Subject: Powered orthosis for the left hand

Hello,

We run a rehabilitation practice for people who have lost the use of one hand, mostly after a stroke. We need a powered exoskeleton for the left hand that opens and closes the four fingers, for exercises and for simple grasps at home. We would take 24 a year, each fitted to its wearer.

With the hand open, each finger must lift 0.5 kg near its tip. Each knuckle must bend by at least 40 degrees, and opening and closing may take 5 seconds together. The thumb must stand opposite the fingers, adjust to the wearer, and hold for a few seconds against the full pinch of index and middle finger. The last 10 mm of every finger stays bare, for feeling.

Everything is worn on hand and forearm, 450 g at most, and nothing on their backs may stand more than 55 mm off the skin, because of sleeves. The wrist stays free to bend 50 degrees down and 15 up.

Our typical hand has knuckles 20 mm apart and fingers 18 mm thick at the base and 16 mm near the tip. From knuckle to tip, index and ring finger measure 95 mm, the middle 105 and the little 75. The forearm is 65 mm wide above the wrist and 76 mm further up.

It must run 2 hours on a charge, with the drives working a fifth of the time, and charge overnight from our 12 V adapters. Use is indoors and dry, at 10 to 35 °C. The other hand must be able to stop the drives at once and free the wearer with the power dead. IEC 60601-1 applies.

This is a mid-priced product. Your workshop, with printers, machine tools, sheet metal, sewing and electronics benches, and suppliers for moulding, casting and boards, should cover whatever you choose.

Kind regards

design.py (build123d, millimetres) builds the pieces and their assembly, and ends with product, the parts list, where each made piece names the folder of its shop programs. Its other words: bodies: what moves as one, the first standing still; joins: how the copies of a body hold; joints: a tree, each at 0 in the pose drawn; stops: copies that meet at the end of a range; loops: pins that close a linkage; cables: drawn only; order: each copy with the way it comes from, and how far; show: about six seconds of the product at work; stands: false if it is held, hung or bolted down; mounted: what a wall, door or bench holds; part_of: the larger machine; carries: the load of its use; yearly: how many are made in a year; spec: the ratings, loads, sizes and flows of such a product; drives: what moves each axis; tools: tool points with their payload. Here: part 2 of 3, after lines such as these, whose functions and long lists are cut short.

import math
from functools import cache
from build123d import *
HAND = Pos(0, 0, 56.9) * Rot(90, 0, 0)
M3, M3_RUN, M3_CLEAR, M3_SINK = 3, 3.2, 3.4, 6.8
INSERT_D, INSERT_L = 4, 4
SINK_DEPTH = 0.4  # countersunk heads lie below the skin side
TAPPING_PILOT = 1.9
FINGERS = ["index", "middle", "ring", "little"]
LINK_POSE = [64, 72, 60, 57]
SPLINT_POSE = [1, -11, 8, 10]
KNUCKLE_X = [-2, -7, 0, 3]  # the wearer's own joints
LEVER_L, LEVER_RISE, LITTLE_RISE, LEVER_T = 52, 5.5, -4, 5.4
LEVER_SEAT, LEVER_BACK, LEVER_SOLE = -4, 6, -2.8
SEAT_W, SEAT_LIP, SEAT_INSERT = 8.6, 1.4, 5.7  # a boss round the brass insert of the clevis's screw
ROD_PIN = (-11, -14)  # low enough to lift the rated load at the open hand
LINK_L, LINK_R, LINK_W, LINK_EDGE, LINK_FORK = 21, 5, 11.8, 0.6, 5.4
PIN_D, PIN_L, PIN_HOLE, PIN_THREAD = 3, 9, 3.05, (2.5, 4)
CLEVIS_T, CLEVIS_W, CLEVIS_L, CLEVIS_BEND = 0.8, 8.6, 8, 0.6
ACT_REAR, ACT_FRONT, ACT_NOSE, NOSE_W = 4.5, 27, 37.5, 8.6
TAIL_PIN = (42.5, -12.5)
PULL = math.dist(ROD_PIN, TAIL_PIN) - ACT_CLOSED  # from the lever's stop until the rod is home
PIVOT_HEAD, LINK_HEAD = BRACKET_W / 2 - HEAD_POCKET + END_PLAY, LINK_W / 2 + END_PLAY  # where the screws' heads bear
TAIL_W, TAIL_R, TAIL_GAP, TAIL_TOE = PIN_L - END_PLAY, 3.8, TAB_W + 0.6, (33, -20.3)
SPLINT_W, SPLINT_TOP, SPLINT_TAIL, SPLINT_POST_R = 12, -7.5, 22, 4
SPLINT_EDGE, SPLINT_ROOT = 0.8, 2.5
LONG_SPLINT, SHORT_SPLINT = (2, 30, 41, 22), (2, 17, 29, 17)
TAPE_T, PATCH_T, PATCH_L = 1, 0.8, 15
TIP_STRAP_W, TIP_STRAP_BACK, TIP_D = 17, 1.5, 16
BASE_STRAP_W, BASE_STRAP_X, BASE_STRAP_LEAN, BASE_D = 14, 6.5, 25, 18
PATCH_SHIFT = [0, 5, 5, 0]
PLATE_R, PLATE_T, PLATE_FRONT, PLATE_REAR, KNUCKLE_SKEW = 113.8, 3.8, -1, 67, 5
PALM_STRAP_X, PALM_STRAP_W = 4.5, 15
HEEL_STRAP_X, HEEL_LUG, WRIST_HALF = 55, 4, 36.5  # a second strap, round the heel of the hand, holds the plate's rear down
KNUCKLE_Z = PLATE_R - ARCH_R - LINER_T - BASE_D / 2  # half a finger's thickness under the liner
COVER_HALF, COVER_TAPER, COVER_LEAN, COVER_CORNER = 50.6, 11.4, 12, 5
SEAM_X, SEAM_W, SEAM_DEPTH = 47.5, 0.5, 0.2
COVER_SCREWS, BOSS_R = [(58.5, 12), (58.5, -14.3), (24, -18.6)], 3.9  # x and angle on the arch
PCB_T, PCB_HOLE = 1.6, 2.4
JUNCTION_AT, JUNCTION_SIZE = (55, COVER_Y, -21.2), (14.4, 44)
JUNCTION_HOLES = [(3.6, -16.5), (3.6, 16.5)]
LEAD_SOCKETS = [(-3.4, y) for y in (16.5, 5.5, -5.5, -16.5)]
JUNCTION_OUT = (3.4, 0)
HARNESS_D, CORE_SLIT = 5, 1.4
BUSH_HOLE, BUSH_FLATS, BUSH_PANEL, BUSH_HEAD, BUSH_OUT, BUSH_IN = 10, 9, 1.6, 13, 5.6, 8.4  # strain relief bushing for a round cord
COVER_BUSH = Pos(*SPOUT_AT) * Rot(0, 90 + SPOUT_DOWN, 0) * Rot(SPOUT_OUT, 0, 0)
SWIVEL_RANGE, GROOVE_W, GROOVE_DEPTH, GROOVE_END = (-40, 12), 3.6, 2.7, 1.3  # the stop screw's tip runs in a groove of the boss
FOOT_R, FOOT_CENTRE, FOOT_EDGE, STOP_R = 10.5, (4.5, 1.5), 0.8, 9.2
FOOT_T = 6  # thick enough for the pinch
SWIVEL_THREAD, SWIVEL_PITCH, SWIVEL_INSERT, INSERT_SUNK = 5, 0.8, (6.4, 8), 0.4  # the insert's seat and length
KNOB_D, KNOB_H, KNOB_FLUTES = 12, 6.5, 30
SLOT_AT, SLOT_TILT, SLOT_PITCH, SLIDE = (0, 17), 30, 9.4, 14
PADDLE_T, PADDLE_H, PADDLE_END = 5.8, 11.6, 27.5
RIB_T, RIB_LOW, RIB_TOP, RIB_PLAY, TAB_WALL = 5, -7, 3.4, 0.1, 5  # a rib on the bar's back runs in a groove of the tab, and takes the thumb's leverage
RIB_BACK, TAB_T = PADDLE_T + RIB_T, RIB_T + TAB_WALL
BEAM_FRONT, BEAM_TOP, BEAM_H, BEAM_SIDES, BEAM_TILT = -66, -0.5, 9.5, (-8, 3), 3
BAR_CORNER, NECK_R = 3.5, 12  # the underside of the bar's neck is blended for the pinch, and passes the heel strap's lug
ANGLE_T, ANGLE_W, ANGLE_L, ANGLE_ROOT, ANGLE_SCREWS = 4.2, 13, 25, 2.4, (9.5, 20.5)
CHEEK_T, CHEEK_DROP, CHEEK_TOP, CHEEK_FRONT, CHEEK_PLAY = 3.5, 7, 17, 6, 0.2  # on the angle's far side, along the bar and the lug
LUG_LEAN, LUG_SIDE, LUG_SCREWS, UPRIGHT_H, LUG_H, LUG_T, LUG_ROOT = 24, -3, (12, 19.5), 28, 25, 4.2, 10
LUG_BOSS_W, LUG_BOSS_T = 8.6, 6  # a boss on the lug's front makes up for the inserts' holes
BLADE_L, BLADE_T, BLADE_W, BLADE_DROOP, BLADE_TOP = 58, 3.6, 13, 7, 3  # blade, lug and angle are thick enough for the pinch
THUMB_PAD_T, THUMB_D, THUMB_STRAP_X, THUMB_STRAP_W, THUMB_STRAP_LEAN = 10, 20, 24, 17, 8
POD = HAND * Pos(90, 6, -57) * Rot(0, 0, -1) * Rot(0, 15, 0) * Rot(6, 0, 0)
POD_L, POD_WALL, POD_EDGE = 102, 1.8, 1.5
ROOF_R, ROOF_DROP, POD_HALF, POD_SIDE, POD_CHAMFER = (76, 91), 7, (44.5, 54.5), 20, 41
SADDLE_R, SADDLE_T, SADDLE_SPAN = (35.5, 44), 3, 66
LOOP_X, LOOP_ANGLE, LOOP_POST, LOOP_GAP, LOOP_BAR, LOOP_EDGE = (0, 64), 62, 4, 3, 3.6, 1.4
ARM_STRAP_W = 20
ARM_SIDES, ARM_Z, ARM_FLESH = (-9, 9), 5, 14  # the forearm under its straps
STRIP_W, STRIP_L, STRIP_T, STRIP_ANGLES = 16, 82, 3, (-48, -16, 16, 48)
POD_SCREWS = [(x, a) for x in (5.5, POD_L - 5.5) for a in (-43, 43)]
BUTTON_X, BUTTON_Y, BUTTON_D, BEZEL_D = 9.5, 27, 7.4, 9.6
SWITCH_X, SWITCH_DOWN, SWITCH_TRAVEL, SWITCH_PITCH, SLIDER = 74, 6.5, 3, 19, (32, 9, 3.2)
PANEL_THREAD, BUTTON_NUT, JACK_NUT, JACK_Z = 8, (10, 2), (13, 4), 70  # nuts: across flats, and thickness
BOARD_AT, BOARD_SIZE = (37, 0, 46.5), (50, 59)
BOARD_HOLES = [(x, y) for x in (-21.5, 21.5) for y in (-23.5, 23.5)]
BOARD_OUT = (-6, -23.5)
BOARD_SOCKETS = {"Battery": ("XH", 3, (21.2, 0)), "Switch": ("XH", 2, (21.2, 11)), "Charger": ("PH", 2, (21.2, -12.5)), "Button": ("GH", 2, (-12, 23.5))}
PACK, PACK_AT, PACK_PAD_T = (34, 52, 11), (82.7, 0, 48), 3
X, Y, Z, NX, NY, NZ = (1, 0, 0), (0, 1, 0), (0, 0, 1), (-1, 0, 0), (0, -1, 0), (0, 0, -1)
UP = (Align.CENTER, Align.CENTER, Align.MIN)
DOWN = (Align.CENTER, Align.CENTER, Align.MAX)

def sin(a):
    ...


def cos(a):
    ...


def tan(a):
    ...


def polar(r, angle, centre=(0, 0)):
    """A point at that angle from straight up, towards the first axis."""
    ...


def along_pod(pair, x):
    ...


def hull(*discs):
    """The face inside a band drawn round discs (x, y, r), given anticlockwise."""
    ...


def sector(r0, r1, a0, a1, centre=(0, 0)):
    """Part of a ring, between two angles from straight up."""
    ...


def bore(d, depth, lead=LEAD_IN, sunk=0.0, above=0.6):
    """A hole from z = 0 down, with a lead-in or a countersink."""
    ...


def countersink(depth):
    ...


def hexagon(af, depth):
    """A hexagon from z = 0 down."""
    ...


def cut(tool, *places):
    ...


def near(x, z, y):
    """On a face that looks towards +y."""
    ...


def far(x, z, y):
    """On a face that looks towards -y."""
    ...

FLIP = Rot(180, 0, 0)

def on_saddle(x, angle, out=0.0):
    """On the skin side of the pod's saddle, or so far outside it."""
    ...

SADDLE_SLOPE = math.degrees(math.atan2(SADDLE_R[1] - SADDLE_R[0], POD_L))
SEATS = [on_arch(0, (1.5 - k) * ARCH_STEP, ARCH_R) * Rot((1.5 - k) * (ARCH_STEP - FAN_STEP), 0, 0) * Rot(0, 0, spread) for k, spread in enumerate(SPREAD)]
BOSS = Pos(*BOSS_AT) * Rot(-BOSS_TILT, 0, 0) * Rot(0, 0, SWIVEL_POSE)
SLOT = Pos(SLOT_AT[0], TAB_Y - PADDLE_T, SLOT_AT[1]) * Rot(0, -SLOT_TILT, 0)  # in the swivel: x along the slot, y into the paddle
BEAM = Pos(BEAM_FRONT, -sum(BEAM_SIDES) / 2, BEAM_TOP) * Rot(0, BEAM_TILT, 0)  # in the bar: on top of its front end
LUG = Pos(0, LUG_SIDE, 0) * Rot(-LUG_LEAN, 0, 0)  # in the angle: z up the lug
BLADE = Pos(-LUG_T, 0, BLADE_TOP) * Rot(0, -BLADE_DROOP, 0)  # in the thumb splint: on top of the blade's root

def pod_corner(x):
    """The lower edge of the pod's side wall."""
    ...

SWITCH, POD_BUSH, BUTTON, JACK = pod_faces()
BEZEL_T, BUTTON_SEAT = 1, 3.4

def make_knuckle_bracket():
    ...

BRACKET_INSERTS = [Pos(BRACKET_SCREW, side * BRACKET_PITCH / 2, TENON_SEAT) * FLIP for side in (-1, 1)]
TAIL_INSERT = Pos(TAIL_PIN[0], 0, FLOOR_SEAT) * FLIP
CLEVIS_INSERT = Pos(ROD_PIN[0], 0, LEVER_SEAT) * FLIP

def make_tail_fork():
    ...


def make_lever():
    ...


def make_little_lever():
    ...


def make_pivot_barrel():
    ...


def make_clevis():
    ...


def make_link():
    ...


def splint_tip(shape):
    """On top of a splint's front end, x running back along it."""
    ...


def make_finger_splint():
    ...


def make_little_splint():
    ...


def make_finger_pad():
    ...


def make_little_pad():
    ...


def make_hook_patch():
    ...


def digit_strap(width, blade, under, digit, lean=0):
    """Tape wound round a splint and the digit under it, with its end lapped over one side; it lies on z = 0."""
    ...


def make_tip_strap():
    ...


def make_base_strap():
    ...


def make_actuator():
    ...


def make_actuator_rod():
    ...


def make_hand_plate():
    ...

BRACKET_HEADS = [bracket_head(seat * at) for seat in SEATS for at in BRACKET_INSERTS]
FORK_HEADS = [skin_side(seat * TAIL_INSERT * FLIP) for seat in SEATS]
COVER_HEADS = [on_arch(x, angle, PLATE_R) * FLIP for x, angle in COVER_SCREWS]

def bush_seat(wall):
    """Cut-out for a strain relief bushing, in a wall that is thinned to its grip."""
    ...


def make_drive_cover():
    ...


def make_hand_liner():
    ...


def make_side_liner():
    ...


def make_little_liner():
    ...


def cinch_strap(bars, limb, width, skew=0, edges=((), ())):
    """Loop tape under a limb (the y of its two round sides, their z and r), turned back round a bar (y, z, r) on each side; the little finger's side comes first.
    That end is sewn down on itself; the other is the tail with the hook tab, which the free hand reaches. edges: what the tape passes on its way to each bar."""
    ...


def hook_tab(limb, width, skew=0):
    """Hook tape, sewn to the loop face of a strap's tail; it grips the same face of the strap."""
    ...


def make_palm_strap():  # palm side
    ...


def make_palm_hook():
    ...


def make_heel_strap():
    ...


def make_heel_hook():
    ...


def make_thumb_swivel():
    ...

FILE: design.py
SLIDE_INSERTS = [SLOT * near(x, 0, RIB_BACK + TAB_WALL) for x in (0, SLOT_PITCH)]


def make_thumb_bar():
    top, low = PADDLE_H / 2, -PADDLE_H / 2
    beam = lambda run, down: (BEAM_FRONT + run * cos(BEAM_TILT) - down * sin(BEAM_TILT), BEAM_TOP - run * sin(BEAM_TILT) - down * cos(BEAM_TILT))
    front, back = -BEAM_SIDES[1], -BEAM_SIDES[0]
    with BuildPart() as rib:  # runs on through the neck, and out into the beam
        with BuildSketch(Plane.XZ.offset(-PADDLE_T)) as side:
            Polygon((PADDLE_END, RIB_TOP), (-6.5, RIB_TOP), beam(45, 0.3), beam(28, 0.3), beam(28, BEAM_H), beam(48, BEAM_H), (-11.8, RIB_LOW), (PADDLE_END, RIB_LOW), align=None)
            fillet(side.vertices().filter_by(lambda v: v.X > -25 and v.Y > RIB_LOW - 0.1), BAR_CORNER)
            fillet(side.vertices().sort_by_distance(beam(48, BEAM_H))[0], NECK_R)
        extrude(amount=-RIB_T)
        with BuildSketch():
            Polygon((BEAM_FRONT + 30, back), (-20, RIB_BACK), (-20, RIB_BACK + 1), (BEAM_FRONT, RIB_BACK + 1), (BEAM_FRONT, back), align=None)
        extrude(amount=20, both=True, mode=Mode.SUBTRACT)
    with BuildPart() as bar:
        with BuildSketch(Plane.XZ) as side:
            with BuildLine():
                Spline(beam(38, 0), (-15, 0.8), (0, top), tangents=((cos(BEAM_TILT), -sin(BEAM_TILT)), (1, 0)))
                Polyline((0, top), (PADDLE_END, top), (PADDLE_END, low), (-10.2, low), beam(48, BEAM_H), beam(0, BEAM_H), beam(0, 0), beam(38, 0))
            make_face()
            fillet(side.vertices().filter_by(lambda v: -20 < v.X < 0 and v.Y < low + 0.1), NECK_R)
            fillet(side.vertices().filter_by(lambda v: v.X > 20), BAR_CORNER)
        extrude(amount=10, both=True)
        with BuildSketch():
            with BuildLine():
                Spline((-30, front), (-11, 0), tangents=((1, 0), (1, 0)))
                Polyline((-11, 0), (PADDLE_END + 1, 0), (PADDLE_END + 1, PADDLE_T), (-12.5, PADDLE_T))
                Spline((-12.5, PADDLE_T), (-18, back), tangents=((-1, 0.8), (-1, 0)))
                Polyline((-18, back), (BEAM_FRONT - 3, back), (BEAM_FRONT - 3, front), (-30, front))
            make_face()
        extrude(amount=20, both=True, mode=Mode.INTERSECT)
        add(rib.part)
        with BuildSketch(Plane.XZ):
            with Locations(((SLOT_PITCH + SLIDE) / 2, 0)):
                SlotOverall(SLOT_PITCH + SLIDE + M3 + 0.1, M3_RUN)
        extrude(amount=-RIB_BACK, mode=Mode.SUBTRACT)
        with Locations(BEAM * Pos(30, front - BEAM.position.Y, 0) * Rot(45, 0, 0)):  # eased edge beside the angle
            Box(24, 1.4, 1.4, mode=Mode.SUBTRACT)
        cut(bore(INSERT_D, 6), *[BEAM * Pos(x, 0, 0) for x in ANGLE_SCREWS])
    return bar.part


def make_thumb_angle():
    beside_bar, beside_lug = (BEAM_SIDES[1] - BEAM_SIDES[0]) / 2 + CHEEK_PLAY, BLADE_W / 2 + CHEEK_PLAY
    on_lug = lambda y, z: polar(z, LUG_LEAN, polar(y, LUG_LEAN + 90, (LUG_SIDE, 0)))
    knee = lambda out: (beside_bar + out, ((beside_bar + out - LUG_SIDE) * cos(LUG_LEAN) - beside_lug - out) / sin(LUG_LEAN))
    with BuildPart() as cheek:  # stiffens foot and upright, and squares both to their mates
        with BuildSketch(Plane.YZ):
            Polygon((beside_bar, -CHEEK_DROP), (beside_bar + CHEEK_T, -CHEEK_DROP), knee(CHEEK_T), on_lug(beside_lug + CHEEK_T, LUG_H), on_lug(beside_lug, LUG_H), knee(0), align=None)
        extrude(amount=ANGLE_L, both=True)
        with BuildSketch(Plane.XZ) as side:
            Polygon((-CHEEK_FRONT, -1), (0, -CHEEK_DROP), (ANGLE_SCREWS[0], -CHEEK_DROP), (ANGLE_L - ANGLE_W / 2, 1), (ANGLE_T, ANGLE_T - 0.5),
                    (ANGLE_T - 1, CHEEK_TOP), (0, CHEEK_TOP), (-CHEEK_FRONT, CHEEK_TOP - CHEEK_FRONT - 1), align=None)
            fillet(side.vertices().filter_by(lambda v: v.Y < CHEEK_TOP - 1), 1.5)
        extrude(amount=20, both=True, mode=Mode.INTERSECT)
    with BuildPart() as angle:
        with BuildSketch(Plane.YZ):
            add(hull((-ANGLE_W / 2 + 0.5, 0.5, 0.5), (ANGLE_W / 2 - 0.5, 0.5, 0.5), (*on_lug(beside_lug - 2, LUG_SCREWS[1] + 1), 3), (*on_lug(0, UPRIGHT_H - 5), 5)))
        extrude(amount=ANGLE_T + ANGLE_ROOT - 0.2)
        with BuildSketch(Plane.XZ):  # leaves a blend at the root of the upright
            with Locations((ANGLE_T, ANGLE_T)):
                RectangleRounded(20, 40, ANGLE_ROOT, align=(Align.MIN, Align.MIN))
        extrude(amount=20, both=True, mode=Mode.SUBTRACT)
        with BuildSketch():
            Rectangle(ANGLE_L - ANGLE_W / 2, ANGLE_W, align=(Align.MIN, Align.CENTER))
            with Locations((ANGLE_L - ANGLE_W / 2, 0)):
                Circle(ANGLE_W / 2)
        extrude(amount=ANGLE_T)
        add(cheek.part)
        cut(bore(M3_CLEAR, ANGLE_T, 0.1), *[Pos(x, 0, ANGLE_T) for x in ANGLE_SCREWS], *[LUG * Pos(ANGLE_T, 0, z) * Rot(0, 90, 0) for z in LUG_SCREWS])
    return angle.part


def make_thumb_splint():
    tip = lambda down: (-LUG_T - BLADE_L * cos(BLADE_DROOP) + down * sin(BLADE_DROOP), BLADE_TOP - BLADE_L * sin(BLADE_DROOP) - down * cos(BLADE_DROOP))
    heel = BLADE_TOP - BLADE_T / cos(BLADE_DROOP) + LUG_T * tan(BLADE_DROOP)
    with BuildPart() as part:
        with BuildSketch(Plane.XZ) as side:
            Polygon(tip(0), tip(BLADE_T), (0, heel), (0, LUG_H), (-LUG_T, LUG_H), (-LUG_T, BLADE_TOP), align=None)
            fillet(side.vertices().sort_by_distance((-LUG_T, BLADE_TOP))[0], LUG_ROOT)
            fillet(side.vertices().sort_by(Axis.X)[:2], SPLINT_EDGE)
        extrude(amount=BLADE_W / 2, both=True)
        fillet(part.edges().filter_by(Axis.X).group_by(Axis.Z)[-1], BLADE_W / 2 - 0.5)
        with BuildSketch(Plane.YZ):  # runs out into the blend
            SlotArc(Edge.make_line((0, BLADE_TOP + LUG_BOSS_W / 2), (0, LUG_SCREWS[1])), LUG_BOSS_W)
        extrude(amount=-LUG_BOSS_T)
        cut(bore(INSERT_D, INSERT_L + 0.2), *LUG_INSERTS)
        cut(bore(M3_RUN, LUG_BOSS_T), *LUG_INSERTS)
    return part.part


LUG_INSERTS = [Pos(-LUG_BOSS_T, 0, z) * Rot(0, -90, 0) for z in LUG_SCREWS]


def make_thumb_pad():
    with BuildPart() as pad:
        with BuildSketch():
            RectangleRounded(BLADE_L, BLADE_W, 1)
        extrude(amount=THUMB_PAD_T)
    return pad.part


def make_thumb_strap():
    return digit_strap(THUMB_STRAP_W, BLADE_W, PATCH_T + BLADE_T + THUMB_PAD_T - 3, THUMB_D, THUMB_STRAP_LEAN)


# ---------------------------------------------------------------- forearm pod
@cache
def pod_body(inset):
    """The pod's outer shape, or what lies so far inside it; it runs on into the saddle."""
    with BuildPart() as body:
        for x in (inset, POD_L - inset):
            half, z = pod_corner(x).Y, pod_corner(x).Z
            corner = (half - inset, z + inset * tan((90 - POD_CHAMFER) / 2))
            side = [(corner[0] - 32 * cos(POD_CHAMFER), corner[1] - 32 * sin(POD_CHAMFER)), corner, (corner[0], 110)]
            with BuildSketch(Plane.YZ.offset(x)) as section:
                Polygon(*side, *[(-y, z) for y, z in side[::-1]], align=None)
                with Locations((0, -ROOF_DROP)):
                    Circle(along_pod(ROOF_R, x) - inset, mode=Mode.INTERSECT)
                fillet(section.vertices().filter_by(lambda v: abs(v.X) > corner[0] - 1), POD_EDGE)
        loft(ruled=True)
    return body.part


@cache
def forearm(out):
    """The cone of the saddle's skin side, or so far outside it."""
    with BuildPart() as cone:
        with BuildSketch():
            Polygon((-5, 0), (POD_L + 5, 0), *[(x, along_pod(SADDLE_R, x) + out / cos(SADDLE_SLOPE)) for x in (POD_L + 5, -5)], align=None)
        revolve(axis=Axis.X)
    return cone.part.rotate(Axis.X, -90)


def bar_radius(x):
    return along_pod(SADDLE_R, x + LOOP_POST + ARM_STRAP_W) + SADDLE_T + LOOP_GAP + LOOP_BAR / 2 - 1


def make_pod_shell():
    with BuildPart() as fittings:
        for x, angle in POD_SCREWS:
            with Locations(on_saddle(x, angle)):
                Cylinder(BOSS_R, SADDLE_T + 7.6, align=UP)
                with Locations((math.copysign(3, x - POD_L / 2), 0, 0)):
                    Box(6, 2 * BOSS_R, SADDLE_T + 7.6, align=UP)
        with Locations(*[(POD_L, y, PACK_AT[2] + PACK[2] + PACK_PAD_T - 0.9) for y in (-14, 14)]):  # ribs that hold the pack down
            Box(POD_L - PACK_AT[0] + 10, 1.6, 30, align=(Align.MAX, Align.CENTER, Align.MIN))
        with Locations(BUTTON):
            Cylinder(6.4, BUTTON_SEAT, align=DOWN)
        add(pod_body(1), mode=Mode.INTERSECT)
    with BuildPart() as shell:
        add(pod_body(0))
        fillet([e for f in shell.faces().filter_by(Plane.YZ) for e in f.edges() if e.center().Z > 21 or abs(e.center().Y) > 1], 1)
        add(pod_body(POD_WALL), mode=Mode.SUBTRACT)
        add(fittings.part)
        add(forearm(SADDLE_T), mode=Mode.SUBTRACT)
        cut(bore(INSERT_D, 6.2), *[on_saddle(x, angle, SADDLE_T) * FLIP for x, angle in POD_SCREWS])
        cut(bore(BEZEL_D + 0.3, BEZEL_T, 0.1), BUTTON)
        cut(bore(PANEL_THREAD + 0.2, BUTTON_SEAT + 0.1, 0.1), BUTTON, JACK)
        with Locations(*[Pos(0, side * pod_corner(0).Y, pod_corner(0).Z) * Rot(side * POD_CHAMFER, 0, 0) * Pos(0, -side * 11, SADDLE_T) for side in (-1, 1)]):
            Box(2 * SEAM_DEPTH, 24, SEAM_W, mode=Mode.SUBTRACT)  # a fine line on the front wall carries the saddle's seam on along both chamfers
        cut(bush_seat(POD_WALL), POD_BUSH)
        with Locations(POD_BUSH):  # a slit to the seam, through which the harness's cores are laid in
            Box(16, CORE_SLIT, 2 * POD_WALL + 1, align=(Align.MIN, Align.CENTER, Align.CENTER), mode=Mode.SUBTRACT)
        with Locations(SWITCH):
            Box(SWITCH_TRAVEL + 3.6, 3.6, 6, mode=Mode.SUBTRACT)
        cut(bore(2.2, 3, 0.1), *[SWITCH * Pos(side * SWITCH_PITCH / 2, 0, 0) for side in (-1, 1)])
    return shell.part


def strap_loop(height):
    """A round-edged bar on two posts."""
    with BuildPart() as loop:
        with BuildSketch(Plane.XZ) as frame:
            Rectangle(2 * LOOP_POST + ARM_STRAP_W + 1, height + LOOP_BAR / 2, align=Align.MIN)
            fillet(frame.vertices().group_by(Axis.Y)[-1], 2)
            with Locations((LOOP_POST, 0)):
                Rectangle(ARM_STRAP_W + 1, height - LOOP_BAR / 2, align=Align.MIN, mode=Mode.SUBTRACT)
        extrude(amount=LOOP_BAR / 2, both=True)
        fillet([e for f in loop.faces().filter_by(Axis.Y) for e in f.edges() if e.center().Z > 1], LOOP_EDGE)
    return loop.part


def make_pod_saddle():
    board_x, board_y, board_z = BOARD_AT
    pack_x, _, pack_z = PACK_AT
    with BuildPart() as saddle:
        add(forearm(SADDLE_T))
        with BuildSketch(Plane.YZ):
            add(sector(20, 60, -SADDLE_SPAN, SADDLE_SPAN))
        extrude(amount=POD_L, mode=Mode.INTERSECT)
        for x in LOOP_X:  # a loop for each end of each strap
            with Locations(*[Rot(side * LOOP_ANGLE, 0, 0) * Pos(x, 0, 0) for side in (-1, 1)]):
                add(strap_loop(bar_radius(x)))
        posts = [Pos(board_x + x, board_y + y, board_z) for x, y in BOARD_HOLES]
        with Locations(*posts):
            Cylinder(2.6, 20, align=DOWN)
        with Locations(*[(pack_x + x, 0, pack_z + 4) for x in (-9, 7)]):
            Box(2, PACK[1] + 5, 22, align=DOWN)
        with Locations((pack_x - 2, 0, pack_z + 4)):
            Box(PACK[0] + 1, 8, 14, align=DOWN)
        with Locations(PACK_AT):
            Box(PACK[0] + 1, PACK[1] + 1, PACK[2], align=UP, mode=Mode.SUBTRACT)
        add(forearm(0), mode=Mode.SUBTRACT)
        cut(bore(TAPPING_PILOT, 5.6), *posts)
        cut(countersink(SADDLE_T + 0.5), *[on_saddle(x, angle) * FLIP for x, angle in POD_SCREWS])
    return saddle.part


STRIP_R = along_pod(SADDLE_R, POD_L / 2)
STRIP_SPAN = math.degrees(STRIP_W / (STRIP_R - STRIP_T / 2))


def make_arm_liner():
    with BuildPart() as strip:
        with BuildSketch(Plane.YZ):
            add(sector(STRIP_R - STRIP_T, STRIP_R, -STRIP_SPAN / 2, STRIP_SPAN / 2, (0, -STRIP_R)))
        extrude(amount=STRIP_L / 2, both=True)
    return strip.part


def arm_under(x):
    return ARM_SIDES, ARM_Z, along_pod(SADDLE_R, x + ARM_STRAP_W) - ARM_FLESH


def arm_strap(x):  # underside
    bars = [(*polar(bar_radius(x), side * LOOP_ANGLE), LOOP_BAR / 2 + 0.15) for side in (-1, 1)]
    brim = along_pod(SADDLE_R, x + LOOP_POST + ARM_STRAP_W + 0.5) + SADDLE_T
    return cinch_strap(bars, arm_under(x), ARM_STRAP_W, edges=[[(*polar(brim - 0.2, side * (SADDLE_SPAN - 0.3)), 0.3 + TAPE_T / 2)] for side in (-1, 1)])


def make_wrist_strap():
    return arm_strap(LOOP_X[0])


def make_forearm_strap():
    return arm_strap(LOOP_X[1])


def make_wrist_hook():
    return hook_tab(arm_under(LOOP_X[0]), ARM_STRAP_W)


def make_forearm_hook():
    return hook_tab(arm_under(LOOP_X[1]), ARM_STRAP_W)


SWITCH_LEVER = (3, 4.4)

def make_switch_slider():
    with BuildPart() as slider:
        with BuildSketch():
            RectangleRounded(*SLIDER[:2], 1)
        extrude(amount=SLIDER[2])
        with Locations(*[(side * SWITCH_PITCH / 2, 0, 0) for side in (-1, 1)]):  # room for the switch's screw heads
            Box(SWITCH_TRAVEL + 5, 5, 1.8, align=UP, mode=Mode.SUBTRACT)
        Box(SWITCH_LEVER[0] + 0.3, SWITCH_LEVER[0] + 0.3, 2.3, align=UP, mode=Mode.SUBTRACT)
    return slider.part


def make_pack_pad():
    with BuildPart() as pad:
        with BuildSketch():
            RectangleRounded(PACK[0] - 10, PACK[1] - 12, 2)
        extrude(amount=PACK_PAD_T)
    return pad.part


def board(size, holes):
    with BuildPart() as part:
        with BuildSketch():
            RectangleRounded(*size, 1.5)
            with Locations(*holes):
                Circle(PCB_HOLE / 2, mode=Mode.SUBTRACT)
        extrude(amount=PCB_T)
    return part.part


def make_control_board():
    return board(BOARD_SIZE, BOARD_HOLES)


def make_junction_board():
    return board(JUNCTION_SIZE, JUNCTION_HOLES)


# ---------------------------------------------------------------- bought parts
def screw(d, length, head, key, key_top, key_depth):
    """head: its outline from the shank outwards and back to the axis."""
    with BuildPart() as part:
        with BuildSketch(Plane.XZ):
            Polygon((0, -length), (d * 0.39, -length), (d / 2, d * 0.11 - length), *head, align=None)
        revolve(axis=Axis.Z)
        cut(hexagon(key, key_depth), Pos(0, 0, key_top))
    return part.part


def button_screw(length):
    with BuildPart() as part:
        with BuildSketch(Plane.XZ):
            with BuildLine():
                Polyline((1.3, 1.65), (0, 1.65), (0, -length), (1.15, -length), (1.5, 0.35 - length), (1.5, 0), (2.85, 0), (2.85, 0.25))
                RadiusArc((2.85, 0.25), (1.3, 1.65), -3)
            make_face()
        revolve(axis=Axis.Z)
        cut(hexagon(2, 1.1), Pos(0, 0, 1.65))
    return part.part


def countersunk_screw(length):
    return screw(3, length, [(1.5, -1.86), (3.36, 0), (0, 0)], 2, 0, 1.1)


def pan_screw(d, length, across, high):
    return screw(d, length, [(d / 2, 0), (across / 2, 0), (across / 2, high / 2), (across / 3, high), (0, high)], d * 0.7, high, high * 0.6)


def make_shoulder_screw():
    (d, long), r = PIN_THREAD, PIN_D / 2 - 0.01
    return screw(d, PIN_L + long, [(d / 2, -PIN_L), (r, -PIN_L), (r, 0), (2.75, 0), (2.75, 1.4), (2.15, 2), (0, 2)], 2, 2, 1.2)


def make_thumb_screw():
    with BuildPart() as knob:
        add(screw(SWIVEL_THREAD, 12, [(SWIVEL_THREAD / 2, 0), (KNOB_D / 2, 0), (KNOB_D / 2, KNOB_H - 0.6), (KNOB_D / 2 - 0.6, KNOB_H), (0, KNOB_H)], 4, KNOB_H, 3.5))
        with PolarLocations(KNOB_D / 2, KNOB_FLUTES), Locations(Rot(0, 0, 45)):
            Box(0.4, 0.4, KNOB_H, align=UP, mode=Mode.SUBTRACT)
    return knob.part


def nut(d, af, high, collar=0.0):
    with BuildPart() as part:
        with Locations((0, 0, high)):
            add(hexagon(af, high))
            if collar:
                Cone(af * 0.47, af * 0.4, collar, align=UP)
        Hole(d / 2)
    return part.part


def insert(d, seat, length):
    with BuildPart() as part:
        Cylinder(seat / 2, length, align=DOWN)
        Hole(d / 2)
    return part.part


def turned(*steps):
    """Steps (diameter, from, to) along z; a negative diameter is a bore."""
    with BuildPart() as part:
        for d, z0, z1 in steps:
            with Locations((0, 0, z0)):
                Cylinder(abs(d) / 2, z1 - z0, align=UP, mode=Mode.ADD if d > 0 else Mode.SUBTRACT)
    return part.part


BUTTON_TRAVEL = 0.8


def make_button():
    return turned((BEZEL_D, 0, BEZEL_T), (PANEL_THREAD, -6, 0), (6.6, -10, -6), (-BUTTON_D - 0.1, -BUTTON_TRAVEL, BEZEL_T), (-4.1, -6, 0))


def make_button_cap():
    with BuildPart() as cap:
        add(turned((BUTTON_D, 0, BEZEL_T + 0.5), (4, -4, 0)))
        fillet(cap.edges().sort_by(Axis.Z)[-1], 0.5)
    return cap.part


def make_charge_socket():
    return turned((10, 0, 2), (PANEL_THREAD, -8, 0), (6.5, -13, -8), (-5.6, -7, 2), (2, -7, 0))


def make_cable_bush():
    with BuildPart() as bush:
        Cylinder(BUSH_HOLE / 2 - 0.1, BUSH_PANEL + 0.1, align=DOWN)
        with Locations((0, 0, -BUSH_IN)):  # snaps behind the wall
            Cone(BUSH_HOLE / 2 - 0.9, BUSH_HOLE / 2 + 0.5, BUSH_IN - BUSH_PANEL - 0.1, align=UP)
        Box(2 * BUSH_HOLE, BUSH_FLATS - 0.2, 3 * BUSH_IN, mode=Mode.INTERSECT)
        with BuildSketch():
            Circle(BUSH_HEAD / 2)
            Rectangle(BUSH_HEAD, BUSH_FLATS + 2.4, mode=Mode.INTERSECT)
        extrude(amount=BUSH_OUT)
        fillet(bush.faces().sort_by(Axis.Z)[-1].edges(), 0.8)
        Hole(HARNESS_D / 2)
        Box(2 * BUSH_HOLE, 0.3, BUSH_IN, align=DOWN, mode=Mode.SUBTRACT)  # two halves, hinged at one side of the head
        Box(BUSH_HEAD, 0.3, BUSH_OUT, align=(Align.MAX, Align.CENTER, Align.MIN), mode=Mode.SUBTRACT)
    return bush.part


def make_power_switch():
    with BuildPart() as switch:
        Box(SWITCH_PITCH + 4.4, 7, 1, align=DOWN)
        Box(14, 7, 7, align=DOWN)
        with GridLocations(4, 0, 3, 1):
            Box(0.6, 2, 10.5, align=DOWN)
        Box(SWITCH_LEVER[0] + SWITCH_TRAVEL, SWITCH_LEVER[0] + 0.1, 2, align=DOWN, mode=Mode.SUBTRACT)
        with Locations((0, 0, -1)):
            Box(SWITCH_LEVER[0] + SWITCH_TRAVEL + 3.2, 5.1, 2.1, align=DOWN, mode=Mode.SUBTRACT)
        with GridLocations(SWITCH_PITCH, 0, 2, 1):
            Hole(1)
    return switch.part


def make_switch_lever():
    with BuildPart() as lever:
        Box(SWITCH_LEVER[0], SWITCH_LEVER[0], SWITCH_LEVER[1], align=UP)
        Box(SWITCH_LEVER[0], SWITCH_LEVER[0], 2, align=DOWN)
        with Locations((0, 0, -1.05)):
            Box(SWITCH_LEVER[0] + 3, 5, 2, align=DOWN)
    return lever.part


def make_battery_pack():
    with BuildPart() as pack:
        Box(*PACK, align=UP)
        fillet(pack.edges().filter_by(Axis.Y), 2)
    return pack.part


# JST connectors: pitch, width over the outer contacts, depth, height of the socket, height with its plug
JST = {"GH": (1.25, 4.5, 4.25, 4.1, 7.3), "PH": (2, 3.9, 4.5, 6, 8), "XH": (2.5, 4.9, 5.75, 7, 9.8)}


def jst_plug(series, ways, tight=0.0):
    pitch, more, depth, high, mated = JST[series]
    wide = pitch * (ways - 1) + more - 2 - tight
    with BuildPart() as plug:
        with Locations((0, 0.2, 1)):
            Box(wide, depth - 1.6, mated - 1, align=UP)
        with Locations((0, 0, high)):
            Box(wide + 0.6, depth, mated - high, align=UP)
        with Locations((0, -depth / 2, 2)):  # key
            Box(wide / 3, 1.2, high - 2, align=(Align.CENTER, Align.MIN, Align.MIN))
    return plug.part


def jst_socket(series, ways):
    pitch, more, depth, high, _ = JST[series]
    with BuildPart() as socket:
        Box(pitch * (ways - 1) + more, depth, high, align=UP)
        add(jst_plug(series, ways, 0.04), mode=Mode.SUBTRACT)
    return socket.part


# ---------------------------------------------------------------- the pose
class Finger:
    """Where the pieces of one finger stand."""

    def __init__(self, k):
        self.name, self.n, self.shape = FINGERS[k], k + 1, SHORT_SPLINT if k == 3 else LONG_SPLINT
        self.seat, rise = HAND * SEATS[k], LITTLE_RISE if k == 3 else LEVER_RISE
        link = Rot(0, rise, 0) * Pos(-LEVER_L, 0, 0) * Rot(0, LINK_POSE[k], 0)
        pin, tail = (Vector(x, 0, z) for x, z in (ROD_PIN, TAIL_PIN))
        tilt = Rot(0, math.degrees(math.atan2(pin.Z - tail.Z, tail.X - pin.X)), 0)
        self.link, self.actuator, self.rod = self.seat * link, self.seat * Pos(tail) * tilt, self.seat * Pos(pin) * tilt
        self.splint = self.seat * Pos((link * Pos(LINK_L, 0, 0)).position) * Rot(0, -SPLINT_POSE[k], 0)
        self.pivots = [self.seat * near(0, 0, PIVOT_HEAD), *[self.link * near(x, 0, LINK_HEAD) for x in (0, LINK_L)]]
        self.clevis = self.seat * Pos(ROD_PIN[0], 0, LEVER_SEAT)
        self.tip = self.splint * splint_tip(self.shape)
        self.patches = [self.tip * Pos(TIP_STRAP_BACK + PATCH_L / 2 + PATCH_SHIFT[k], 0, 0), self.splint * Pos(SPLINT_TAIL - PATCH_L / 2, 0, SPLINT_TOP)]
        self.knuckle = self.seat * Pos(KNUCKLE_X[k], 0, KNUCKLE_Z)


fingers = [Finger(k) for k in range(4)]
swivel_at = HAND * BOSS
bar_at = swivel_at * SLOT
angle_at = bar_at * BEAM
thumb_at = angle_at * LUG
blade_at = thumb_at * BLADE
junction_at, board_at = HAND * Pos(*JUNCTION_AT), POD * Pos(*BOARD_AT)
lead_sockets = [junction_at * Pos(x, y, PCB_T) * Rot(0, 0, 90) for x, y in LEAD_SOCKETS]
harness_sockets = [junction_at * Pos(*JUNCTION_OUT, PCB_T) * Rot(0, 0, 90), board_at * Pos(*BOARD_OUT, PCB_T)]
arm_straps = [POD * Pos(x + LOOP_POST + 0.5, 0, 0) for x in LOOP_X]
bushes = [HAND * COVER_BUSH, POD * POD_BUSH]
pod_sockets = {name: board_at * Pos(*at, PCB_T) * Rot(0, 0, 90 * (series != "GH")) for name, (series, _, at) in BOARD_SOCKETS.items()}
button_at, switch_at = POD * BUTTON * Pos(0, 0, -BEZEL_T), POD * SWITCH * Pos(0, 0, -POD_WALL)
SWITCH_ON = SWITCH_TRAVEL / 2

if __name__ == "__main__":
    bracket, fork, lever, clevis, link, actuator, rod = make_knuckle_bracket(), make_tail_fork(), make_lever(), make_clevis(), make_link(), make_actuator(), make_actuator_rod()
    long_splint, long_pad, patch, tip_strap, base_strap, strip = make_finger_splint(), make_finger_pad(), make_hook_patch(), make_tip_strap(), make_base_strap(), make_arm_liner()
    m3x16, m3x10, m3x8, m3x6, pin, barrel = button_screw(16), button_screw(10), button_screw(8), button_screw(6), make_shoulder_screw(), make_pivot_barrel()
    sunk_m3x8, sunk_m3x6, tapping, m2x4 = countersunk_screw(8), countersunk_screw(6), pan_screw(2.2, 6.5, 4.2, 1.8), pan_screw(2, 4, 4, 1.6)
    lock_nut, m3_insert, long_insert, bush = nut(PIN_THREAD[0], 5, 2, 0.75), insert(M3, INSERT_D, INSERT_L), insert(M3, INSERT_D, SEAT_INSERT), make_cable_bush()
    lead_socket, lead_plug, harness_socket, harness_plug = jst_socket("GH", 5), jst_plug("GH", 5), jst_socket("GH", 14), jst_plug("GH", 14)
    assembly = Compound(children=[
        HAND * make_hand_plate(),  # Hand plate-1
        HAND * make_drive_cover(),  # Drive cover-1
        HAND * make_hand_liner(),  # Hand liner-1
        HAND * make_side_liner(),  # Side liner-1
        HAND * make_little_liner(),  # Little liner-1
        HAND * Pos(PALM_STRAP_X, 0, 0) * make_palm_strap(),  # Palm strap-1
        HAND * Pos(HEEL_STRAP_X, 0, 0) * make_heel_strap(),  # Heel strap-1
        HAND * Pos(PALM_STRAP_X, 0, 0) * make_palm_hook(),  # Palm hook-1
        HAND * Pos(HEEL_STRAP_X, 0, 0) * make_heel_hook(),  # Heel hook-1
        *[f.seat * bracket for f in fingers],  # Knuckle bracket
        *[f.seat * fork for f in fingers],  # Tail fork
        *[f.actuator * actuator for f in fingers],  # Actuator
        *[f.rod * rod for f in fingers],  # Actuator rod
        *[f.seat * lever for f in fingers[:3]],  # Lever
        fingers[3].seat * make_little_lever(),  # Little lever-1
        *[f.clevis * clevis for f in fingers],  # Clevis
        *[f.link * link for f in fingers],  # Link
        *[f.splint * long_splint for f in fingers[:3]],  # Finger splint
        fingers[3].splint * make_little_splint(),  # Little splint-1
        *[f.splint * long_pad for f in fingers[:3]],  # Finger pad
        fingers[3].splint * make_little_pad(),  # Little pad-1
        *[at * patch for f in fingers for at in f.patches],  # Hook patch
        *[f.tip * Pos(TIP_STRAP_BACK, 0, PATCH_T) * tip_strap for f in fingers],  # Tip strap
        *[f.splint * Pos(BASE_STRAP_X, 0, SPLINT_TOP + PATCH_T) * base_strap for f in fingers],  # Base strap
        *[at * barrel for f in fingers for at in f.pivots],  # Pivot barrel
        *[at * m3x6 for f in fingers for at in f.pivots],  # Pivot screw
        *[f.seat * near(*TAIL_PIN, TAIL_W / 2) * pin for f in fingers],  # Tail screw
        *[f.seat * far(*TAIL_PIN, TAIL_W / 2 - PIN_L) * lock_nut for f in fingers],  # Tail nut
        *[f.seat * near(*ROD_PIN, CLEVIS_W / 2) * pin for f in fingers],  # Rod screw
        *[f.seat * far(*ROD_PIN, CLEVIS_W / 2 - PIN_L) * lock_nut for f in fingers],  # Rod nut
        *[f.clevis * Pos(0, 0, -CLEVIS_T) * FLIP * m3x10 for f in fingers],  # Clevis screw
        *[f.seat * CLEVIS_INSERT * long_insert for f in fingers],  # Clevis insert
        *[f.seat * at * m3_insert for f in fingers for at in (*BRACKET_INSERTS, TAIL_INSERT)],  # Bracket insert
        *[HAND * head * Pos(0, 0, -SINK_DEPTH) * sunk_m3x6 for head in BRACKET_HEADS],  # Bracket screw
        *[HAND * head * Pos(0, 0, -SINK_DEPTH) * sunk_m3x8 for head in FORK_HEADS],  # Fork screw
        *[HAND * head * Pos(0, 0, -PLATE_T) * m3_insert for head in COVER_HEADS],  # Cover insert
        *[HAND * head * Pos(0, 0, -SINK_DEPTH) * sunk_m3x8 for head in COVER_HEADS],  # Cover screw
        junction_at * make_junction_board(),  # Junction board-1
        *[junction_at * Pos(x, y, PCB_T) * tapping for x, y in JUNCTION_HOLES],  # Junction screw
        *[at * lead_socket for at in lead_sockets],  # Lead socket
        *[at * lead_plug for at in lead_sockets],  # Lead plug
        *[at * harness_socket for at in harness_sockets],  # Harness socket
        *[at * harness_plug for at in harness_sockets],  # Harness plug
        *[at * bush for at in bushes],  # Cable bush
        swivel_at * Pos(0, 0, -INSERT_SUNK) * insert(SWIVEL_THREAD, *SWIVEL_INSERT),  # Swivel insert-1
        swivel_at * make_thumb_swivel(),  # Thumb swivel-1
        swivel_at * Pos(0, 0, FOOT_T) * make_thumb_screw(),  # Swivel screw-1
        swivel_at * Pos(STOP_R, 0, FOOT_T) * m3_insert,  # Stop insert-1
        swivel_at * Pos(STOP_R, 0, FOOT_T) * m3x8,  # Stop screw-1
        bar_at * make_thumb_bar(),  # Thumb bar-1
        *[bar_at * far(x, 0, 0) * m3x16 for x in (0, SLOT_PITCH)],  # Slide screw
        *[swivel_at * at * m3_insert for at in SLIDE_INSERTS],  # Slide insert
        *[angle_at * Pos(x, 0, 0) * m3_insert for x in ANGLE_SCREWS],  # Bar insert
        angle_at * make_thumb_angle(),  # Thumb angle-1
        *[angle_at * Pos(x, 0, ANGLE_T) * m3x8 for x in ANGLE_SCREWS],  # Angle screw
        thumb_at * make_thumb_splint(),  # Thumb splint-1
        *[thumb_at * Pos(ANGLE_T, 0, z) * Rot(0, 90, 0) * m3x10 for z in LUG_SCREWS],  # Lug screw
        *[thumb_at * at * m3_insert for at in LUG_INSERTS],  # Lug insert
        blade_at * Pos(-BLADE_L / 2, 0, -BLADE_T - THUMB_PAD_T) * make_thumb_pad(),  # Thumb pad-1
        blade_at * Pos(-THUMB_STRAP_X - THUMB_STRAP_W / 2, 0, 0) * patch,  # Hook patch-9
        blade_at * Pos(-THUMB_STRAP_X - THUMB_STRAP_W, 0, PATCH_T) * make_thumb_strap(),  # Thumb strap-1
        POD * make_pod_saddle(),  # Pod saddle-1
        POD * make_pod_shell(),  # Pod shell-1
        *[POD * on_saddle(x, a, SADDLE_T) * FLIP * m3_insert for x, a in POD_SCREWS],  # Pod insert
        *[POD * on_saddle(x, a, SINK_DEPTH) * FLIP * sunk_m3x8 for x, a in POD_SCREWS],  # Pod screw
        *[POD * on_saddle(POD_L / 2, a) * strip for a in STRIP_ANGLES],  # Arm liner
        arm_straps[0] * make_wrist_strap(),  # Wrist strap-1
        arm_straps[1] * make_forearm_strap(),  # Forearm strap-1
        arm_straps[0] * make_wrist_hook(),  # Wrist hook-1
        arm_straps[1] * make_forearm_hook(),  # Forearm hook-1
        board_at * make_control_board(),  # Control board-1
        *[board_at * Pos(x, y, PCB_T) * tapping for x, y in BOARD_HOLES],  # Board screw
        pod_sockets["Battery"] * jst_socket(*BOARD_SOCKETS["Battery"][:2]),  # Battery socket-1
        pod_sockets["Battery"] * jst_plug(*BOARD_SOCKETS["Battery"][:2]),  # Battery plug-1
        pod_sockets["Switch"] * jst_socket(*BOARD_SOCKETS["Switch"][:2]),  # Switch socket-1
        pod_sockets["Switch"] * jst_plug(*BOARD_SOCKETS["Switch"][:2]),  # Switch plug-1
        pod_sockets["Charger"] * jst_socket(*BOARD_SOCKETS["Charger"][:2]),  # Charger socket-1
        pod_sockets["Charger"] * jst_plug(*BOARD_SOCKETS["Charger"][:2]),  # Charger plug-1
        pod_sockets["Button"] * jst_socket(*BOARD_SOCKETS["Button"][:2]),  # Button socket-1
        pod_sockets["Button"] * jst_plug(*BOARD_SOCKETS["Button"][:2]),  # Button plug-1
        POD * Pos(*PACK_AT) * make_battery_pack(),  # Battery pack-1
        POD * Pos(*PACK_AT) * Pos(0, 0, PACK[2]) * make_pack_pad(),  # Pack pad-1
        button_at * make_button(),  # Button-1
        button_at * make_button_cap(),  # Button cap-1
        POD * JACK * make_charge_socket(),  # Charge jack-1
        POD * BUTTON * Pos(0, 0, -BUTTON_SEAT) * FLIP * nut(PANEL_THREAD, *BUTTON_NUT),  # Button nut-1
        POD * JACK * Pos(0, 0, -POD_WALL) * FLIP * nut(PANEL_THREAD, *JACK_NUT),  # Jack nut-1
        switch_at * make_power_switch(),  # Power switch-1
        switch_at * Pos(SWITCH_ON, 0, 0) * make_switch_lever(),  # Switch lever-1
        *[POD * SWITCH * Pos(side * SWITCH_PITCH / 2, 0, 0) * m2x4 for side in (-1, 1)],  # Switch screw
        POD * SWITCH * Pos(SWITCH_ON, 0, 0.3) * make_switch_slider(),  # Switch slider-1
    ])

# ---------------------------------------------------------------- the product
def spot(at, x=0.0, y=0.0, z=0.0):
    return [round(v, 3) for v in (at * Pos(x, y, z)).position]


def way(at, x=0.0, y=0.0, z=0.0):
    return [round(v, 5) for v in ((at * Pos(x, y, z)).position - at.position).normalized()]


def copies(name, *numbers):
    return [f"{name}-{n}" for n in numbers]


def put(names, at, direction, travel):
    return {"put": [names] if isinstance(names, str) else names, "from": way(at, *direction), "travel": travel}


def bring(names, *moves):
    """moves: (place, direction, length), from the piece's seat outwards."""
    return {"put": names, "path": [[v * length for v in way(at, *direction)] for at, direction, length in moves]}


def wind(*names):
    return [{"put": [name], "in_place": "wound"} for name in names]


def group(name, first, *steps):
    return {"group": name, "steps": [{"put": [first] if isinstance(first, str) else first}, *steps]}


def wire(d, finish, *stations):
    """stations: (place, point, direction), and the body if it moves."""
    return {"d": d, "finish": finish, "through": [[body[0] if body else "frame", spot(at, *point), way(at, *direction)] for at, point, direction, *body in stations]}


def made(name, material, finish, **more):
    return {name: {"folder": name.lower().replace(" ", "_"), "material": material, "finish": finish, **more}}


def bought(what, finish, *names, **more):
    return {name: {"bought": what, "finish": finish, **more} for name in names}


def thread(male, d, pitch, z0, z1, x=0.0):
    return {"male": male, "d": d, "pitch": pitch, "from": [x, 0, z0], "to": [x, 0, z1]}


WHITE, BLACK, BLACKENED, TAPE = "#eeeeea plastic", "black plastic", "blackened steel", "#3b3b3e fabric"
ACTUATOR = "micro linear actuator PQ12-100-6-P, 6 V 0.55 A, stroke 20, 50 N, with position potentiometer"
PUSH_BUTTON, SLIDE_SWITCH = "panel push button M8x0.75, latching, with a break contact, blue, 24 V 0.5 A", "panel slide switch SPDT, 3 mm travel, 30 V 3 A"

pieces = {}
for name in ("Hand plate", "Drive cover", "Knuckle bracket", "Tail fork", "Lever", "Little lever", "Link", "Finger splint", "Little splint",
             "Thumb swivel", "Thumb bar", "Thumb angle", "Thumb splint", "Pod saddle", "Pod shell", "Switch slider"):
    pieces |= made(name, "PETG", WHITE)
for name in ("Finger pad", "Little pad", "Thumb pad", "Hand liner", "Side liner", "Little liner", "Arm liner", "Pack pad"):
    pieces |= made(name, "foam", "black foam")
pieces |= made("Hook patch", "fabric", "black fabric") | made("Clevis", "steel DC01", "zinc steel") | made("Pivot barrel", "brass C360", "brass")
pieces |= made("Control board", "FR4", "green plastic") | made("Junction board", "FR4", "green plastic")
for name, width, grams in (("Tip strap", TIP_STRAP_W, 0.7), ("Base strap", BASE_STRAP_W, 0.6), ("Thumb strap", THUMB_STRAP_W, 1)):
    pieces |= bought(f"hook-and-loop tape, back to back, {width} wide", TAPE, name, material="fabric", grams=grams)
CINCHES = {"Palm": (PALM_STRAP_W, 1.6, "Hand plate-1"), "Heel": (PALM_STRAP_W, 1.7, "Hand plate-1"), "Wrist": (ARM_STRAP_W, 2.5, "Pod saddle-1"), "Forearm": (ARM_STRAP_W, 2.8, "Pod saddle-1")}
for name, (width, grams, _) in CINCHES.items():
    pieces |= bought(f"sew-on loop tape, {width} wide", TAPE, f"{name} strap", material="fabric", grams=grams)
    pieces |= bought(f"sew-on hook tape, {width} wide", TAPE, f"{name} hook", material="fabric", grams=0.3)
pieces |= bought(ACTUATOR, BLACK, "Actuator", material="PA6-GF30", grams=13) | bought(ACTUATOR, BLACK, "Actuator rod", material="PA6-GF30", grams=2)
# Every machine screw without a lock nut, but for the swivel's knurled one, has a nylon locking patch on its thread
pieces |= bought("ISO7380 M3x6", BLACKENED, "Pivot screw")
pieces |= bought("shoulder screw, ground shoulder 3 x 9, thread M2.5 x 4", BLACKENED, "Tail screw", "Rod screw", material="steel", threads=[thread(True, PIN_THREAD[0], 0.45, -PIN_L, -PIN_L - PIN_THREAD[1])])
pieces |= bought("ISO7380 M3x8", BLACKENED, "Stop screw", "Angle screw") | bought("ISO7380 M3x10", BLACKENED, "Clevis screw", "Lug screw") | bought("ISO7380 M3x16", BLACKENED, "Slide screw")
pieces |= bought("ISO10642 M3x6", BLACKENED, "Bracket screw") | bought("ISO10642 M3x8", BLACKENED, "Fork screw", "Cover screw", "Pod screw")
pieces |= bought("knurled thumb screw M5 x 12 with hexagon socket", BLACKENED, "Swivel screw", material="steel", threads=[thread(True, SWIVEL_THREAD, SWIVEL_PITCH, 0, -12)])
pieces |= bought("TAPPING 2.2x6.5", "zinc steel", "Junction screw", "Board screw") | bought("ISO7045 M2x4", "zinc steel", "Switch screw")
pieces |= bought("ISO10511 M2.5", "zinc steel", "Tail nut", "Rod nut")
pieces |= bought("INSERT M3x4", "brass", "Bracket insert", "Cover insert", "Stop insert", "Slide insert", "Bar insert", "Lug insert", "Pod insert") | bought("INSERT M3x5.7", "brass", "Clevis insert")
pieces |= bought("knurled heat-set insert M5 x 8, for a 6.4 hole", "brass", "Swivel insert", material="brass", threads=[thread(False, SWIVEL_THREAD, SWIVEL_PITCH, 0, -SWIVEL_INSERT[1])])
for name, pitch, (af, high) in (("Button nut", 0.75, BUTTON_NUT), ("Jack nut", 1, JACK_NUT)):
    pieces |= bought(f"thin panel nut M8x{pitch}, hexagon {af}, {high} thick, brass", "nickel", name, material="brass", threads=[thread(False, PANEL_THREAD, pitch, 0, high)])
pieces |= bought("JACK 5.5x2.1", BLACK, "Charge jack")
pieces |= bought("strain relief bushing, hole 10 x 9, round cord 5", BLACK, "Cable bush", material="PA6", grams=0.95)
pieces |= bought(PUSH_BUTTON, WHITE, "Button", material="PA6", grams=1.2, threads=[thread(True, PANEL_THREAD, 0.75, 0, -6)]) | bought(PUSH_BUTTON, "#232a8c plastic", "Button cap", material="PC", grams=0.2)
pieces |= bought(SLIDE_SWITCH, "zinc steel", "Power switch", material="steel", grams=2, threads=[thread(False, 2, 0.4, 0, -1, side * SWITCH_PITCH / 2) for side in (-1, 1)])
pieces |= bought(SLIDE_SWITCH, BLACK, "Switch lever", material="PA6", grams=0.2)
pieces |= bought("lithium polymer battery pack 2S 503450, 7.4 V 1000 mAh, with protection and balancing board and thermistor", "#2a56b0 plastic", "Battery pack", material="PET", grams=42)
for name, (series, ways, *_) in ({"Lead": ("GH", 5), "Harness": ("GH", 14)} | BOARD_SOCKETS).items():
    pieces |= bought(f"JST {series} header connector, {ways} way", "#e4dcc4 plastic", f"{name} socket", material="PA6")
    pieces |= bought(f"JST {series} crimp plug, {ways} way, keyed", WHITE, f"{name} plug", material="PA6")

bodies, joins, joints, loops, stops, drives, tools, work, order, cables = {"frame": []}, [], [], [], [], [], [], [], [], []
for f, socket in zip(fingers, lead_sockets):
    n, name, pair = f.n, f.name, (2 * f.n - 1, 2 * f.n)
    arm, blade, pad = (f"Lever-{n}", f"Finger splint-{n}", f"Finger pad-{n}") if f.shape == LONG_SPLINT else ("Little lever-1", "Little splint-1", "Little pad-1")
    patches = copies("Hook patch", *pair)
    barrels, screws, inserts = (copies(piece, 3 * n - 2, 3 * n - 1, 3 * n) for piece in ("Pivot barrel", "Pivot screw", "Bracket insert"))
    pins = [[put(barrel, f.seat, NY, 15), put(bolt, f.seat, Y, 12)] for barrel, bolt in zip(barrels, screws)]
    bodies |= {f"{name} actuator": [f"Actuator-{n}"], f"{name} rod": [f"Actuator rod-{n}"],
               f"{name} lever": [arm, *[f"{piece}-{n}" for piece in ("Clevis insert", "Clevis", "Clevis screw", "Rod screw", "Rod nut")]],
               f"{name} link": [f"Link-{n}", *barrels[1:], *screws[1:]], f"{name} splint": [blade, pad, *patches, f"Tip strap-{n}", f"Base strap-{n}"]}
    # A tied strap is wound round its digit, so that its hook face laps on its loop face, and is peeled open to put the glove on
    joins += [*[[c, f"Knuckle bracket-{n}", "press"] for c in inserts[:2]], [inserts[2], f"Tail fork-{n}", "press"], [f"Clevis insert-{n}", arm, "press"], [pad, blade, "glue"], *[[p, blade, "glue"] for p in patches],
              [f"Tip strap-{n}", patches[0], "tie"], [f"Base strap-{n}", patches[1], "tie"], [f"Lead socket-{n}", "Junction board-1", "solder"], [f"Lead plug-{n}", f"Lead socket-{n}", "press"]]
    axis = way(f.seat, *NY)
    joints += [{"name": f"{name} tail", "type": "hinge", "on": "frame", "moves": f"{name} actuator", "at": spot(f.actuator), "axis": axis},
               {"name": f"{name} drive", "type": "slide", "on": f"{name} actuator", "moves": f"{name} rod", "at": spot(f.actuator, -ACT_FRONT), "axis": way(f.rod, *X), "range": [0, round(PULL, 2)]},
               {"name": f"{name} lever", "type": "hinge", "on": "frame", "moves": f"{name} lever", "at": spot(f.seat), "axis": axis},
               {"name": f"{name} link", "type": "hinge", "on": f"{name} lever", "moves": f"{name} link", "at": spot(f.link), "axis": axis},
               {"name": f"{name} knuckle", "type": "hinge", "on": "frame", "moves": f"{name} splint", "at": spot(f.knuckle), "axis": axis, "hosted": True}]
    loops += [{"between": [f"{name} rod", f"{name} lever"], "at": spot(f.rod), "axis": axis}, {"between": [f"{name} link", f"{name} splint"], "at": spot(f.splint), "axis": axis}]
    stops += [{"joint": f"{name} drive", "at": 0, "between": [arm, f"Knuckle bracket-{n}"]}, {"joint": f"{name} drive", "at": round(PULL, 2), "between": [f"Actuator rod-{n}", f"Actuator-{n}"]}]
    drives.append({"joint": f"{name} drive", "by": [f"Actuator-{n}", f"Actuator rod-{n}"], "rated": 40, "peak": 50, "speed": 10})  # rated for a fifth of the time; the speed is that without load
    tools.append({"on": blade, "at": spot(f.tip, TIP_STRAP_W / 2), "payload_kg": 0.5})
    work.append({"drive": f"{name} drive", "by": "motor", "out": f"{name} knuckle", "travel": 41, "newtons": 350 if f.shape == LONG_SPLINT else 280, "rated": 40})
    cables.append(wire(1.6, "black rubber", (f.actuator, (-ACT_REAR, 0, 12), X, f"{name} actuator"), (socket, (0, 0, JST["GH"][4] + 1), NZ), (socket, (0, 0, JST["GH"][4]), NZ)))
    order += [
        group(f"{name} crank", arm, put(f"Clevis insert-{n}", f.seat, NZ, 10), put(f"Clevis-{n}", f.seat, NZ, 10), put(f"Clevis screw-{n}", f.seat, NZ, 25)),
        group(f"{name} motor", f"Tail fork-{n}", put(inserts[2], f.seat, NZ, 8), put([f"Actuator-{n}", f"Actuator rod-{n}"], f.actuator, Z, 15),
              put(f"Tail screw-{n}", f.seat, Y, 18), put(f"Tail nut-{n}", f.seat, NY, 8)),
        group(f"{name} blade", blade, put(pad, f.splint, NZ, 30), put(patches[0], f.tip, Z, 10), put(patches[1], f.splint, Z, 15)),
        group(f"{name} finger", f"Knuckle bracket-{n}", put(inserts[:2], f.seat, NZ, 8), put(f"@{name} crank", f.seat, NX, 20), *pins[0],
              put(f"@{name} motor", f.actuator, X, 50), put(f"Rod screw-{n}", f.seat, Y, 18), put(f"Rod nut-{n}", f.seat, NY, 10),
              put(f"Link-{n}", f.link, X, 15), *pins[1], put(f"@{name} blade", f.splint, NZ, 15), *pins[2])]

bodies |= {"thumb swivel": ["Thumb swivel-1", "Stop insert-1", "Stop screw-1", *copies("Slide screw", 1, 2), *copies("Slide insert", 1, 2)],
           "thumb": ["Thumb bar-1", "Thumb angle-1", "Thumb splint-1", "Thumb pad-1", "Thumb strap-1", "Hook patch-9",
                     *[c for piece in ("Bar insert", "Angle screw", "Lug screw", "Lug insert") for c in copies(piece, 1, 2)]],
           "thumb lock": ["Swivel screw-1"], "switch": ["Switch lever-1", "Switch slider-1"], "button": ["Button cap-1"]}
joints += [{"name": "thumb lock", "type": "screw", "on": "frame", "moves": "thumb lock", "at": spot(swivel_at), "axis": way(swivel_at, *Z), "pitch": SWIVEL_PITCH, "range": [0, 720]},
           {"name": "thumb swivel", "type": "turn-slide", "on": "frame", "moves": "thumb swivel", "at": spot(swivel_at, z=FOOT_T / 2), "axis": way(swivel_at, *Z),
            "range": {"slide": [0, SWIVEL_PITCH], "turn": list(SWIVEL_RANGE)}, "after": {"thumb lock": 360, "thumb swivel.slide": SWIVEL_PITCH}, "holds_by": ["Swivel screw-1", "Thumb swivel-1"]},
           {"name": "thumb slide", "type": "slide", "on": "thumb swivel", "moves": "thumb", "at": spot(bar_at, y=PADDLE_T / 2), "axis": way(bar_at, *NX),
            "range": [0, SLIDE], "holds_by": ["Slide screw-1", "Thumb bar-1"]},
           {"name": "power", "type": "slide", "on": "frame", "moves": "switch", "at": spot(switch_at), "axis": way(switch_at, *NX), "range": [0, SWITCH_TRAVEL], "holds_by": ["Power switch-1", "Switch lever-1"]},
           {"name": "stop button", "type": "slide", "on": "frame", "moves": "button", "at": spot(button_at), "axis": way(button_at, *NZ), "range": [0, BUTTON_TRAVEL], "holds_by": ["Button-1", "Button cap-1"]}]
stops += [{"joint": "thumb swivel.turn", "at": at, "between": ["Stop screw-1", "Hand plate-1"]} for at in SWIVEL_RANGE]
stops += [{"joint": "thumb slide", "at": at, "between": ["Thumb bar-1", f"Slide screw-{n}"]} for n, at in ((1, 0), (2, SLIDE))]

joins += [*[[c, "Drive cover-1", "press"] for c in copies("Cover insert", 1, 2, 3)], *[[c, "Pod shell-1", "press"] for c in copies("Pod insert", 1, 2, 3, 4)],
          ["Swivel insert-1", "Hand plate-1", "press"], ["Stop insert-1", "Thumb swivel-1", "press"],
          *[[f"{name} insert-{n}", host, "press"] for name, host in (("Slide", "Thumb swivel-1"), ("Bar", "Thumb bar-1"), ("Lug", "Thumb splint-1")) for n in (1, 2)],
          *[[c, "Hand plate-1", "glue"] for c in ("Hand liner-1", "Side liner-1", "Little liner-1")],
          *[j for name, (*_, host) in CINCHES.items() for j in ([f"{name} strap-1", host, "linked"], [f"{name} hook-1", f"{name} strap-1", "sew"])],
          ["Thumb pad-1", "Thumb splint-1", "glue"], ["Hook patch-9", "Thumb splint-1", "glue"], ["Thumb strap-1", "Hook patch-9", "tie"],
          *[[c, "Pod saddle-1", "glue"] for c in copies("Arm liner", 1, 2, 3, 4)], ["Pack pad-1", "Battery pack-1", "glue"], ["Switch slider-1", "Switch lever-1", "glue"],
          ["Cable bush-1", "Drive cover-1", "snap"], ["Cable bush-2", "Pod shell-1", "snap"],
          ["Harness socket-1", "Junction board-1", "solder"], ["Harness socket-2", "Control board-1", "solder"], *[[f"Harness plug-{n}", f"Harness socket-{n}", "press"] for n in (1, 2)],
          *[j for name in BOARD_SOCKETS for j in ([f"{name} socket-1", "Control board-1", "solder"], [f"{name} plug-1", f"{name} socket-1", "press"])]]

COVER_WAY = (1, 0, tan(COVER_TAPER) / tan(COVER_LEAN))  # the cover slides along both its side walls
order += [
    group("junction", "Junction board-1", put([*copies("Lead socket", 1, 2, 3, 4), "Harness socket-1"], HAND, Z, 10)),
    group("cover", "Drive cover-1", *[put(f"Cover insert-{k + 1}", HAND * head, Z, 8) for k, head in enumerate(COVER_HEADS)], put("Cable bush-1", bushes[0], Z, 12)),
    group("thumb rest", "Thumb splint-1", put("Thumb pad-1", blade_at, NZ, 12), put("Hook patch-9", blade_at, Z, 10), put(copies("Lug insert", 1, 2), thumb_at, NX, 8)),
    group("thumb bar", "Thumb bar-1", put(copies("Bar insert", 1, 2), angle_at, Z, 8), put("Thumb angle-1", angle_at, Z, 10), put(copies("Angle screw", 1, 2), angle_at, Z, 30),
          put("@thumb rest", thumb_at, NX, 15), put(copies("Lug screw", 1, 2), thumb_at, X, 14)),
    group("thumb arm", "Thumb swivel-1", put("Stop insert-1", swivel_at, Z, 25), put("Stop screw-1", swivel_at, Z, 30), put(copies("Slide insert", 1, 2), bar_at, Y, 8),
          bring(["@thumb bar"], (bar_at, NY, RIB_T + 1), (swivel_at, Z, 40)), put("Slide screw-2", bar_at, NY, 18)),
    group("control", "Control board-1", put(["Harness socket-2", *[f"{name} socket-1" for name in BOARD_SOCKETS]], POD, Z, 10)),
    group("shell", "Pod shell-1", *[put(f"Pod insert-{k + 1}", POD * on_saddle(x, a), NZ, 8) for k, (x, a) in enumerate(POD_SCREWS)],
          put(["Button-1", "Button cap-1"], button_at, Z, 15), put("Button nut-1", button_at, NZ, 10), put("Charge jack-1", POD * JACK, Z, 18), put("Jack nut-1", POD * JACK, NZ, 14),
          put("Cable bush-2", bushes[1], Z, 12),
          bring(["Power switch-1", "Switch lever-1"], (switch_at, NZ, 7), (POD, (-1, -0.4, 0), 32), (POD, NY, 15), (POD, NZ, 70)),
          put(copies("Switch screw", 1, 2), switch_at, Z, 8), put("Switch slider-1", switch_at, Z, 8)),
    group("pod", "Pod saddle-1", put("@control", POD, Z, 15), put(copies("Board screw", 1, 2, 3, 4), POD, Z, 15), put("Battery pack-1", POD, Z, 15), put("Pack pad-1", POD, Z, 10),
          put(["Harness plug-2", *[f"{name} plug-1" for name in BOARD_SOCKETS]], POD, Z, 12), put("@shell", POD, Z, 50),
          *[put(f"Pod screw-{k + 1}", POD * on_saddle(x, a), NZ, 12) for k, (x, a) in enumerate(POD_SCREWS)],
          *[put(f"Arm liner-{k + 1}", POD * on_saddle(0, a), NZ, 8) for k, a in enumerate(STRIP_ANGLES)]),
    *[group(f"{name} cinch", f"{name} strap-1", put(f"{name} hook-1", HAND if host == "Hand plate-1" else POD, X, width + 5)) for name, (width, _, host) in CINCHES.items()],
    {"put": ["Hand plate-1"]}, put("Swivel insert-1", swivel_at, Z, 12),
    *[step for f in fingers for step in (put(f"@{f.name} finger", f.seat, Z, 45), put([*copies("Bracket screw", 2 * f.n - 1, 2 * f.n), f"Fork screw-{f.n}"], f.seat, NZ, 12))],
    put("@junction", HAND, Z, 30), put(copies("Junction screw", 1, 2), HAND, Z, 30), put([*copies("Lead plug", 1, 2, 3, 4), "Harness plug-1"], HAND, Z, 25),
    put("@cover", HAND, COVER_WAY, 80), *[put(f"Cover screw-{k + 1}", HAND * head, Z, 12) for k, head in enumerate(COVER_HEADS)],
